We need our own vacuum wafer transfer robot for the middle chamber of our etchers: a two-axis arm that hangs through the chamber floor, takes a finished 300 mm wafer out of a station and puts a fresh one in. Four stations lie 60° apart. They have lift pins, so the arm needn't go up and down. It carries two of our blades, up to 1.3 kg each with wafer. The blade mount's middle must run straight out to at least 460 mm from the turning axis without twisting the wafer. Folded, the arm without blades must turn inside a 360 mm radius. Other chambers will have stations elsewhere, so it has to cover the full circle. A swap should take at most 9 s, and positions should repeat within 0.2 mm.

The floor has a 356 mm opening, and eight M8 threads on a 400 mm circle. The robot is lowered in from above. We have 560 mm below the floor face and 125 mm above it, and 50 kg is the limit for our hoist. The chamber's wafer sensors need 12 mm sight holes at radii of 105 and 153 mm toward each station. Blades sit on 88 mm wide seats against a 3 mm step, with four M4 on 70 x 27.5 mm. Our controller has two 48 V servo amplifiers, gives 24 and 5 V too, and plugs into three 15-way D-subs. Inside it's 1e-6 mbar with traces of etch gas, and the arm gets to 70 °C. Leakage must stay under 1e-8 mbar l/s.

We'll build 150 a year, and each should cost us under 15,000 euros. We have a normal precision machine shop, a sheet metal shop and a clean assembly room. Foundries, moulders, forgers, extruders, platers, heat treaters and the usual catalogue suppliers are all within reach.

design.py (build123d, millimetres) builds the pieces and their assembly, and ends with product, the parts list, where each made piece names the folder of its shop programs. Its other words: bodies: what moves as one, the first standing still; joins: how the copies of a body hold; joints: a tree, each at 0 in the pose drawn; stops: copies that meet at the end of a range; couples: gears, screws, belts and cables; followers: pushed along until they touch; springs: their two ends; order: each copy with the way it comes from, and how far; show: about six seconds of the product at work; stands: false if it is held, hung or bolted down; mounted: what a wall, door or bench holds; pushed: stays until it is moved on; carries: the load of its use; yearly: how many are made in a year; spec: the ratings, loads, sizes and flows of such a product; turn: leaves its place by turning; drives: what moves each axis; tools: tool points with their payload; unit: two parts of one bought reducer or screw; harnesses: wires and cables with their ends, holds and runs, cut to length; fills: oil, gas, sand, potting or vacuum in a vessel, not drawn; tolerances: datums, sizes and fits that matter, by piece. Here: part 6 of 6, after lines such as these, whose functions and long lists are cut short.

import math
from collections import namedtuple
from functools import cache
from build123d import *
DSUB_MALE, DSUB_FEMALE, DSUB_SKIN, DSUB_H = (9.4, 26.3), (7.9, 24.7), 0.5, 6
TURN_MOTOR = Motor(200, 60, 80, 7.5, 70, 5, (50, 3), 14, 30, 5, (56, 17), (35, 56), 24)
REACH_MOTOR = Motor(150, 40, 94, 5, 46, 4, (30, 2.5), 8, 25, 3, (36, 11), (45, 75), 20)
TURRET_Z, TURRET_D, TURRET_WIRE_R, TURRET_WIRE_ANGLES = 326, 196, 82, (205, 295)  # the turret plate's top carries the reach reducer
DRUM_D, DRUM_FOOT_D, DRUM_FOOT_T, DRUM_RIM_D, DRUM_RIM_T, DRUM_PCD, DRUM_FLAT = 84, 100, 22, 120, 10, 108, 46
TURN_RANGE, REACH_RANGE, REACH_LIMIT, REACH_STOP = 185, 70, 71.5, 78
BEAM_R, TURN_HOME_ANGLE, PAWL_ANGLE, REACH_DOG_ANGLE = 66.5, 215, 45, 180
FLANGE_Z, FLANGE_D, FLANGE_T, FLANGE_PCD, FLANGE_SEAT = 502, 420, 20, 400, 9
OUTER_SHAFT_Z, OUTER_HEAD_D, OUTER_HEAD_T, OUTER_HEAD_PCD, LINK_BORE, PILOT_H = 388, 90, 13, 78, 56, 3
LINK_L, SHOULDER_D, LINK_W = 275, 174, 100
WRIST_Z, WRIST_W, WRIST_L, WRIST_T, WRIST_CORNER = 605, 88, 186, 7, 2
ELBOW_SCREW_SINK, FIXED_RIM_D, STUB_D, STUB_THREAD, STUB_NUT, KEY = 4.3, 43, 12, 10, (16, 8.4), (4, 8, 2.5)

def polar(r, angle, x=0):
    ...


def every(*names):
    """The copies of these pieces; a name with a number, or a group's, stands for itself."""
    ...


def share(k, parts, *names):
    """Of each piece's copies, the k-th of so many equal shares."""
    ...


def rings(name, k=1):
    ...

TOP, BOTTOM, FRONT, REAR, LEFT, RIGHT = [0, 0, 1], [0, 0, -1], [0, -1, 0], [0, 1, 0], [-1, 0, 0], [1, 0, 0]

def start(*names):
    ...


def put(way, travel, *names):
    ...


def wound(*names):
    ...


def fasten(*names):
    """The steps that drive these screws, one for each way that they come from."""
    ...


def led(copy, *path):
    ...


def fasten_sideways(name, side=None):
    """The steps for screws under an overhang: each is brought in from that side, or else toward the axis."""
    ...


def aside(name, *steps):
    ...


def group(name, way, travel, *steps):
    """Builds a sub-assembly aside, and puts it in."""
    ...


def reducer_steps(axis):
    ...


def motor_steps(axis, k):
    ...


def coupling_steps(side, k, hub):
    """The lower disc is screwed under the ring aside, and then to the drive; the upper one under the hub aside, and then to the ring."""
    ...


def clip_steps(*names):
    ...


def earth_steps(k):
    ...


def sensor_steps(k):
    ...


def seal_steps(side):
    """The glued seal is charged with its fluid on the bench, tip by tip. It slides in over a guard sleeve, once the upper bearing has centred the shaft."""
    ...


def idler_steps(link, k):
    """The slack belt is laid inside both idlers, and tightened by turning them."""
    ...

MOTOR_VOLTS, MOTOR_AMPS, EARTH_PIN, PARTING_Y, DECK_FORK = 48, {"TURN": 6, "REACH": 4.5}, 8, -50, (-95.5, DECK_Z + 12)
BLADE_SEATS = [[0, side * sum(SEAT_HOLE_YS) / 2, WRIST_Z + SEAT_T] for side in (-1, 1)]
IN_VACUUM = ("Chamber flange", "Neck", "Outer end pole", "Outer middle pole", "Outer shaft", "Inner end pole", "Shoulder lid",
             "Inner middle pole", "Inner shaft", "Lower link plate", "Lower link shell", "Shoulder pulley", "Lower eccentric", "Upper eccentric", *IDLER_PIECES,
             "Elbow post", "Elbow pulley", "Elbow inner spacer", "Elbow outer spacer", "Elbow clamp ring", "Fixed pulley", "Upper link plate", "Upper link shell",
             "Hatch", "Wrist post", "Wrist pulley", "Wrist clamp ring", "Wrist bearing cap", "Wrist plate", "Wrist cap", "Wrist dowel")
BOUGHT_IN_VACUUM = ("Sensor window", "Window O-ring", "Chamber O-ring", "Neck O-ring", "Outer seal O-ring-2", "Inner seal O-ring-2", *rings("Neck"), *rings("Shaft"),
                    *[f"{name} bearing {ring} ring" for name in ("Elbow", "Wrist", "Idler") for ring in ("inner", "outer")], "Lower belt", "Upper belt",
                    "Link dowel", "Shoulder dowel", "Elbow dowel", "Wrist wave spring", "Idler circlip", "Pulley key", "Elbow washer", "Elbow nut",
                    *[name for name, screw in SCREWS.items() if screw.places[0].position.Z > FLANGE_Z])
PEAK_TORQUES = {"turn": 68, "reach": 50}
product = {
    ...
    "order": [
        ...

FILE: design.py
        *group("reach drive", TOP, 160, start("Turret plate"), *reducer_steps("Reach"),
               put(TOP, 40, "Stop post"), *fasten(*share(2, 3, "Stop screw")), put(TOP, 20, "Stop buffer"), *motor_steps("Reach", 1),
               *group("drive hub", TOP, 60, start("Drive hub"), put([*polar(1, REACH_DOG_ANGLE), 0], 30, "Reach dog")), *fasten("Hub screw")),
        *fasten("Drum screw"), wound("Reach belt"),
        put(TOP, 60, "Reach flag"), *fasten("Reach flag screw"), *coupling_steps("Outer", 1, "Shaft hub"), *sensor_steps(2), *sensor_steps(3),
        *clip_steps("floor", "anchor", "turret", "turret lead"),
        aside("connectors", start("Connector panel"), *[put(FRONT, 20, *share(k, 2, "Pin connector shell", "Pin connector insert")) for k in range(2)],
              put(FRONT, 20, "Socket connector shell", "Socket connector insert"), put(FRONT, 20, "Jack screw"), *earth_steps(1), *earth_steps(2)),
        led("@connectors", (0, 2 * DSUB_H, 0), (TURRET_D, 0, 0)), *fasten("Panel screw"), *earth_steps(0),
        *clip_steps("power top", "power foot", "deck power", "signal top", "signal foot", "deck signal"),
        put(TOP, 30, "Deck post"), *fasten("Post screw"), put(TOP, 20, "Post shim"), *group("top", TOP, 30, start("Top plate"), put(TOP, 20, "Foot dowel")),
        *fasten("Top screw"),  # once a dial gauge on the turret runs true in the top plate's bore
        *group("feedthrough", TOP, 200, start("Neck"),
               *group("shafts", TOP, 280, start("Outer shaft"), put(TOP, 30, "Link dowel"), put(BOTTOM, 140, *rings("Neck")),  # both dowels are pressed into bare shafts
                      *group("inner shaft", TOP, 290, start("Inner shaft"), put(TOP, 30, "Shoulder dowel"), put(BOTTOM, 280, *rings("Shaft"))),
                      *seal_steps("Inner"), put(BOTTOM, 180, "Short spacer"), put(BOTTOM, 180, *rings("Lower shaft")),
                      *[put(BOTTOM, 180, piece) for piece in ("Inner wave spring", "Inner collar", "Inner lock nut")]),
               *seal_steps("Outer"), put(BOTTOM, 210, "Neck spacer"), put(BOTTOM, 210, *rings("Lower neck")),
               put(BOTTOM, 180, "Outer wave spring"), put(BOTTOM, 180, "Outer lock nut")),
        *fasten_sideways("Foot screw"), *fasten("Hub set screw", "Hub clamp screw"),
        *[led(piece, (0, 0, -PILOT_H), (0, side * DRUM_RIM_D / 2, 0), (TURRET_D, 0, 0)) for piece, side in (("Anchor saddle", -1), ("Anchor strap", 1))],
        *[led(screw, (0, -DRUM_RIM_D / 2, 0), (TURRET_D, 0, 0)) for screw in every("Anchor clamp screw")],
        put(TOP, 60, "Neck O-ring"),
        *group("flange", TOP, 60, start("Chamber flange"), put(BOTTOM, 20, "Window O-ring"), put(BOTTOM, 20, "Sensor window"),
               put(BOTTOM, 20, "Window clamp"), *fasten("Window screw"), put(BOTTOM, 20, "Chamber O-ring")),
        *fasten_sideways("Neck screw"),
        *group("lower link", TOP, 40, start("Lower link plate"), put(BOTTOM, 90, "Elbow post"), *fasten("Elbow post screw")),
        *fasten("Link screw"), put(TOP, 30, "Shoulder pulley"), *fasten("Shoulder pulley screw"),
        *group("elbow", TOP, 70, start("Elbow pulley"), put(TOP, 20, "Elbow dowel"), put(TOP, 50, *rings("Elbow", 1)), put(TOP, 50, "Elbow inner spacer", "Elbow outer spacer"),
               put(TOP, 20, *rings("Elbow", 2)), put(TOP, 20, "Elbow clamp ring"), *fasten("Elbow ring screw")),
        *idler_steps("Lower", 0),
        put(TOP, 80, "Lower link shell"), *fasten("Lower shell screw"), put(TOP, 20, "Hatch-1"), *fasten(*share(0, 2, "Hatch screw")),
        put(TOP, 20, "Shoulder lid"), *fasten("Lid screw"), led("Pulley key", (KEY[0], 0, 0), (0, 0, 30)),
        *group("upper link", TOP, 40, start("Upper link plate"), put(BOTTOM, 30, "Wrist post"), *fasten("Wrist post screw")),
        *fasten("Elbow screw"), put(TOP, 40, "Fixed pulley"), put(TOP, 20, "Elbow washer"), put(TOP, 20, "Elbow nut"),
        *group("wrist", TOP, 30, start("Wrist pulley"), put(BOTTOM, 30, *rings("Wrist", 2)), put(BOTTOM, 20, *rings("Wrist", 1)),
               put(BOTTOM, 20, "Wrist clamp ring"), *fasten("Wrist ring screw")),
        put(TOP, 30, "Wrist bearing cap"), *fasten("Wrist bearing screw"),
        *idler_steps("Upper", 1),
        put(TOP, 40, "Upper link shell"), *fasten("Upper shell screw"), put(TOP, 20, "Hatch-2"), *fasten(*share(1, 2, "Hatch screw")),
        *[put(TOP, 20, piece) for piece in ("Wrist dowel", "Wrist plate", "Wrist wave spring", "Wrist cap")], *fasten("Wrist cap screw"),
        *group("rear cover", REAR, 240, start("Rear cover"), put(LEFT, 10, *share(1, 2, "Clinch nut")), put(FRONT, 40, "Seam strip"), *fasten(*share(1, 2, "Seam screw"))),
        *group("front cover", FRONT, 240, start("Front cover"), put(LEFT, 10, *share(0, 2, "Clinch nut"))),
        *fasten("Cover screw", *share(0, 2, "Seam screw")), put(RIGHT, 120, "Side cover"), *fasten("Side screw"),
    ],
    "show": [
        {"move": {"turn": 90}, "seconds": 0.8},
        {"move": {"reach": REACH_RANGE}, "seconds": 1.2},
        {"move": {"reach": 0}, "seconds": 1.2},
        {"move": {"turn": -90}, "seconds": 1.4},
        {"move": {"reach": -REACH_RANGE}, "seconds": 1.2},
        {"move": {"reach": 0}, "seconds": 1.2},
        {"move": {"turn": 0}, "seconds": 0.8},
    ],
    "spec": {
        "size": [LINK_L + (LINK_W + FLANGE_D) / 2, FLANGE_D, WRIST_Z + WRIST_T],
        "grams": 42000,
        "volts": MOTOR_VOLTS,
        "watts": TURN_MOTOR.watts + REACH_MOTOR.watts,
        "wafer": 300,
        "mbar": 1e-6,
        "bake_c": 80,
        "range_c": [15, 80],
        "vacuum": every(*IN_VACUUM, *BOUGHT_IN_VACUUM),  # of the poles only the top ones face it
        # the bar is the air's, against the vacuum within
        "loads": [{"in": "Chamber flange-1", "bar": 1}, {"in": "Neck-1", "bar": 1}, *[{"joint": joint, "newton_metres": peak} for joint, peak in PEAK_TORQUES.items()]],
        "mates": [
            ["Chamber flange-1", f"PCD {FLANGE_PCD}"],
            *[["Wrist plate-1", "blade seat", seat, TOP] for seat in BLADE_SEATS],
            *[[shell, "D-sub 15"] for shell in every("Pin connector shell", "Socket connector shell")],
        ],
    },
}
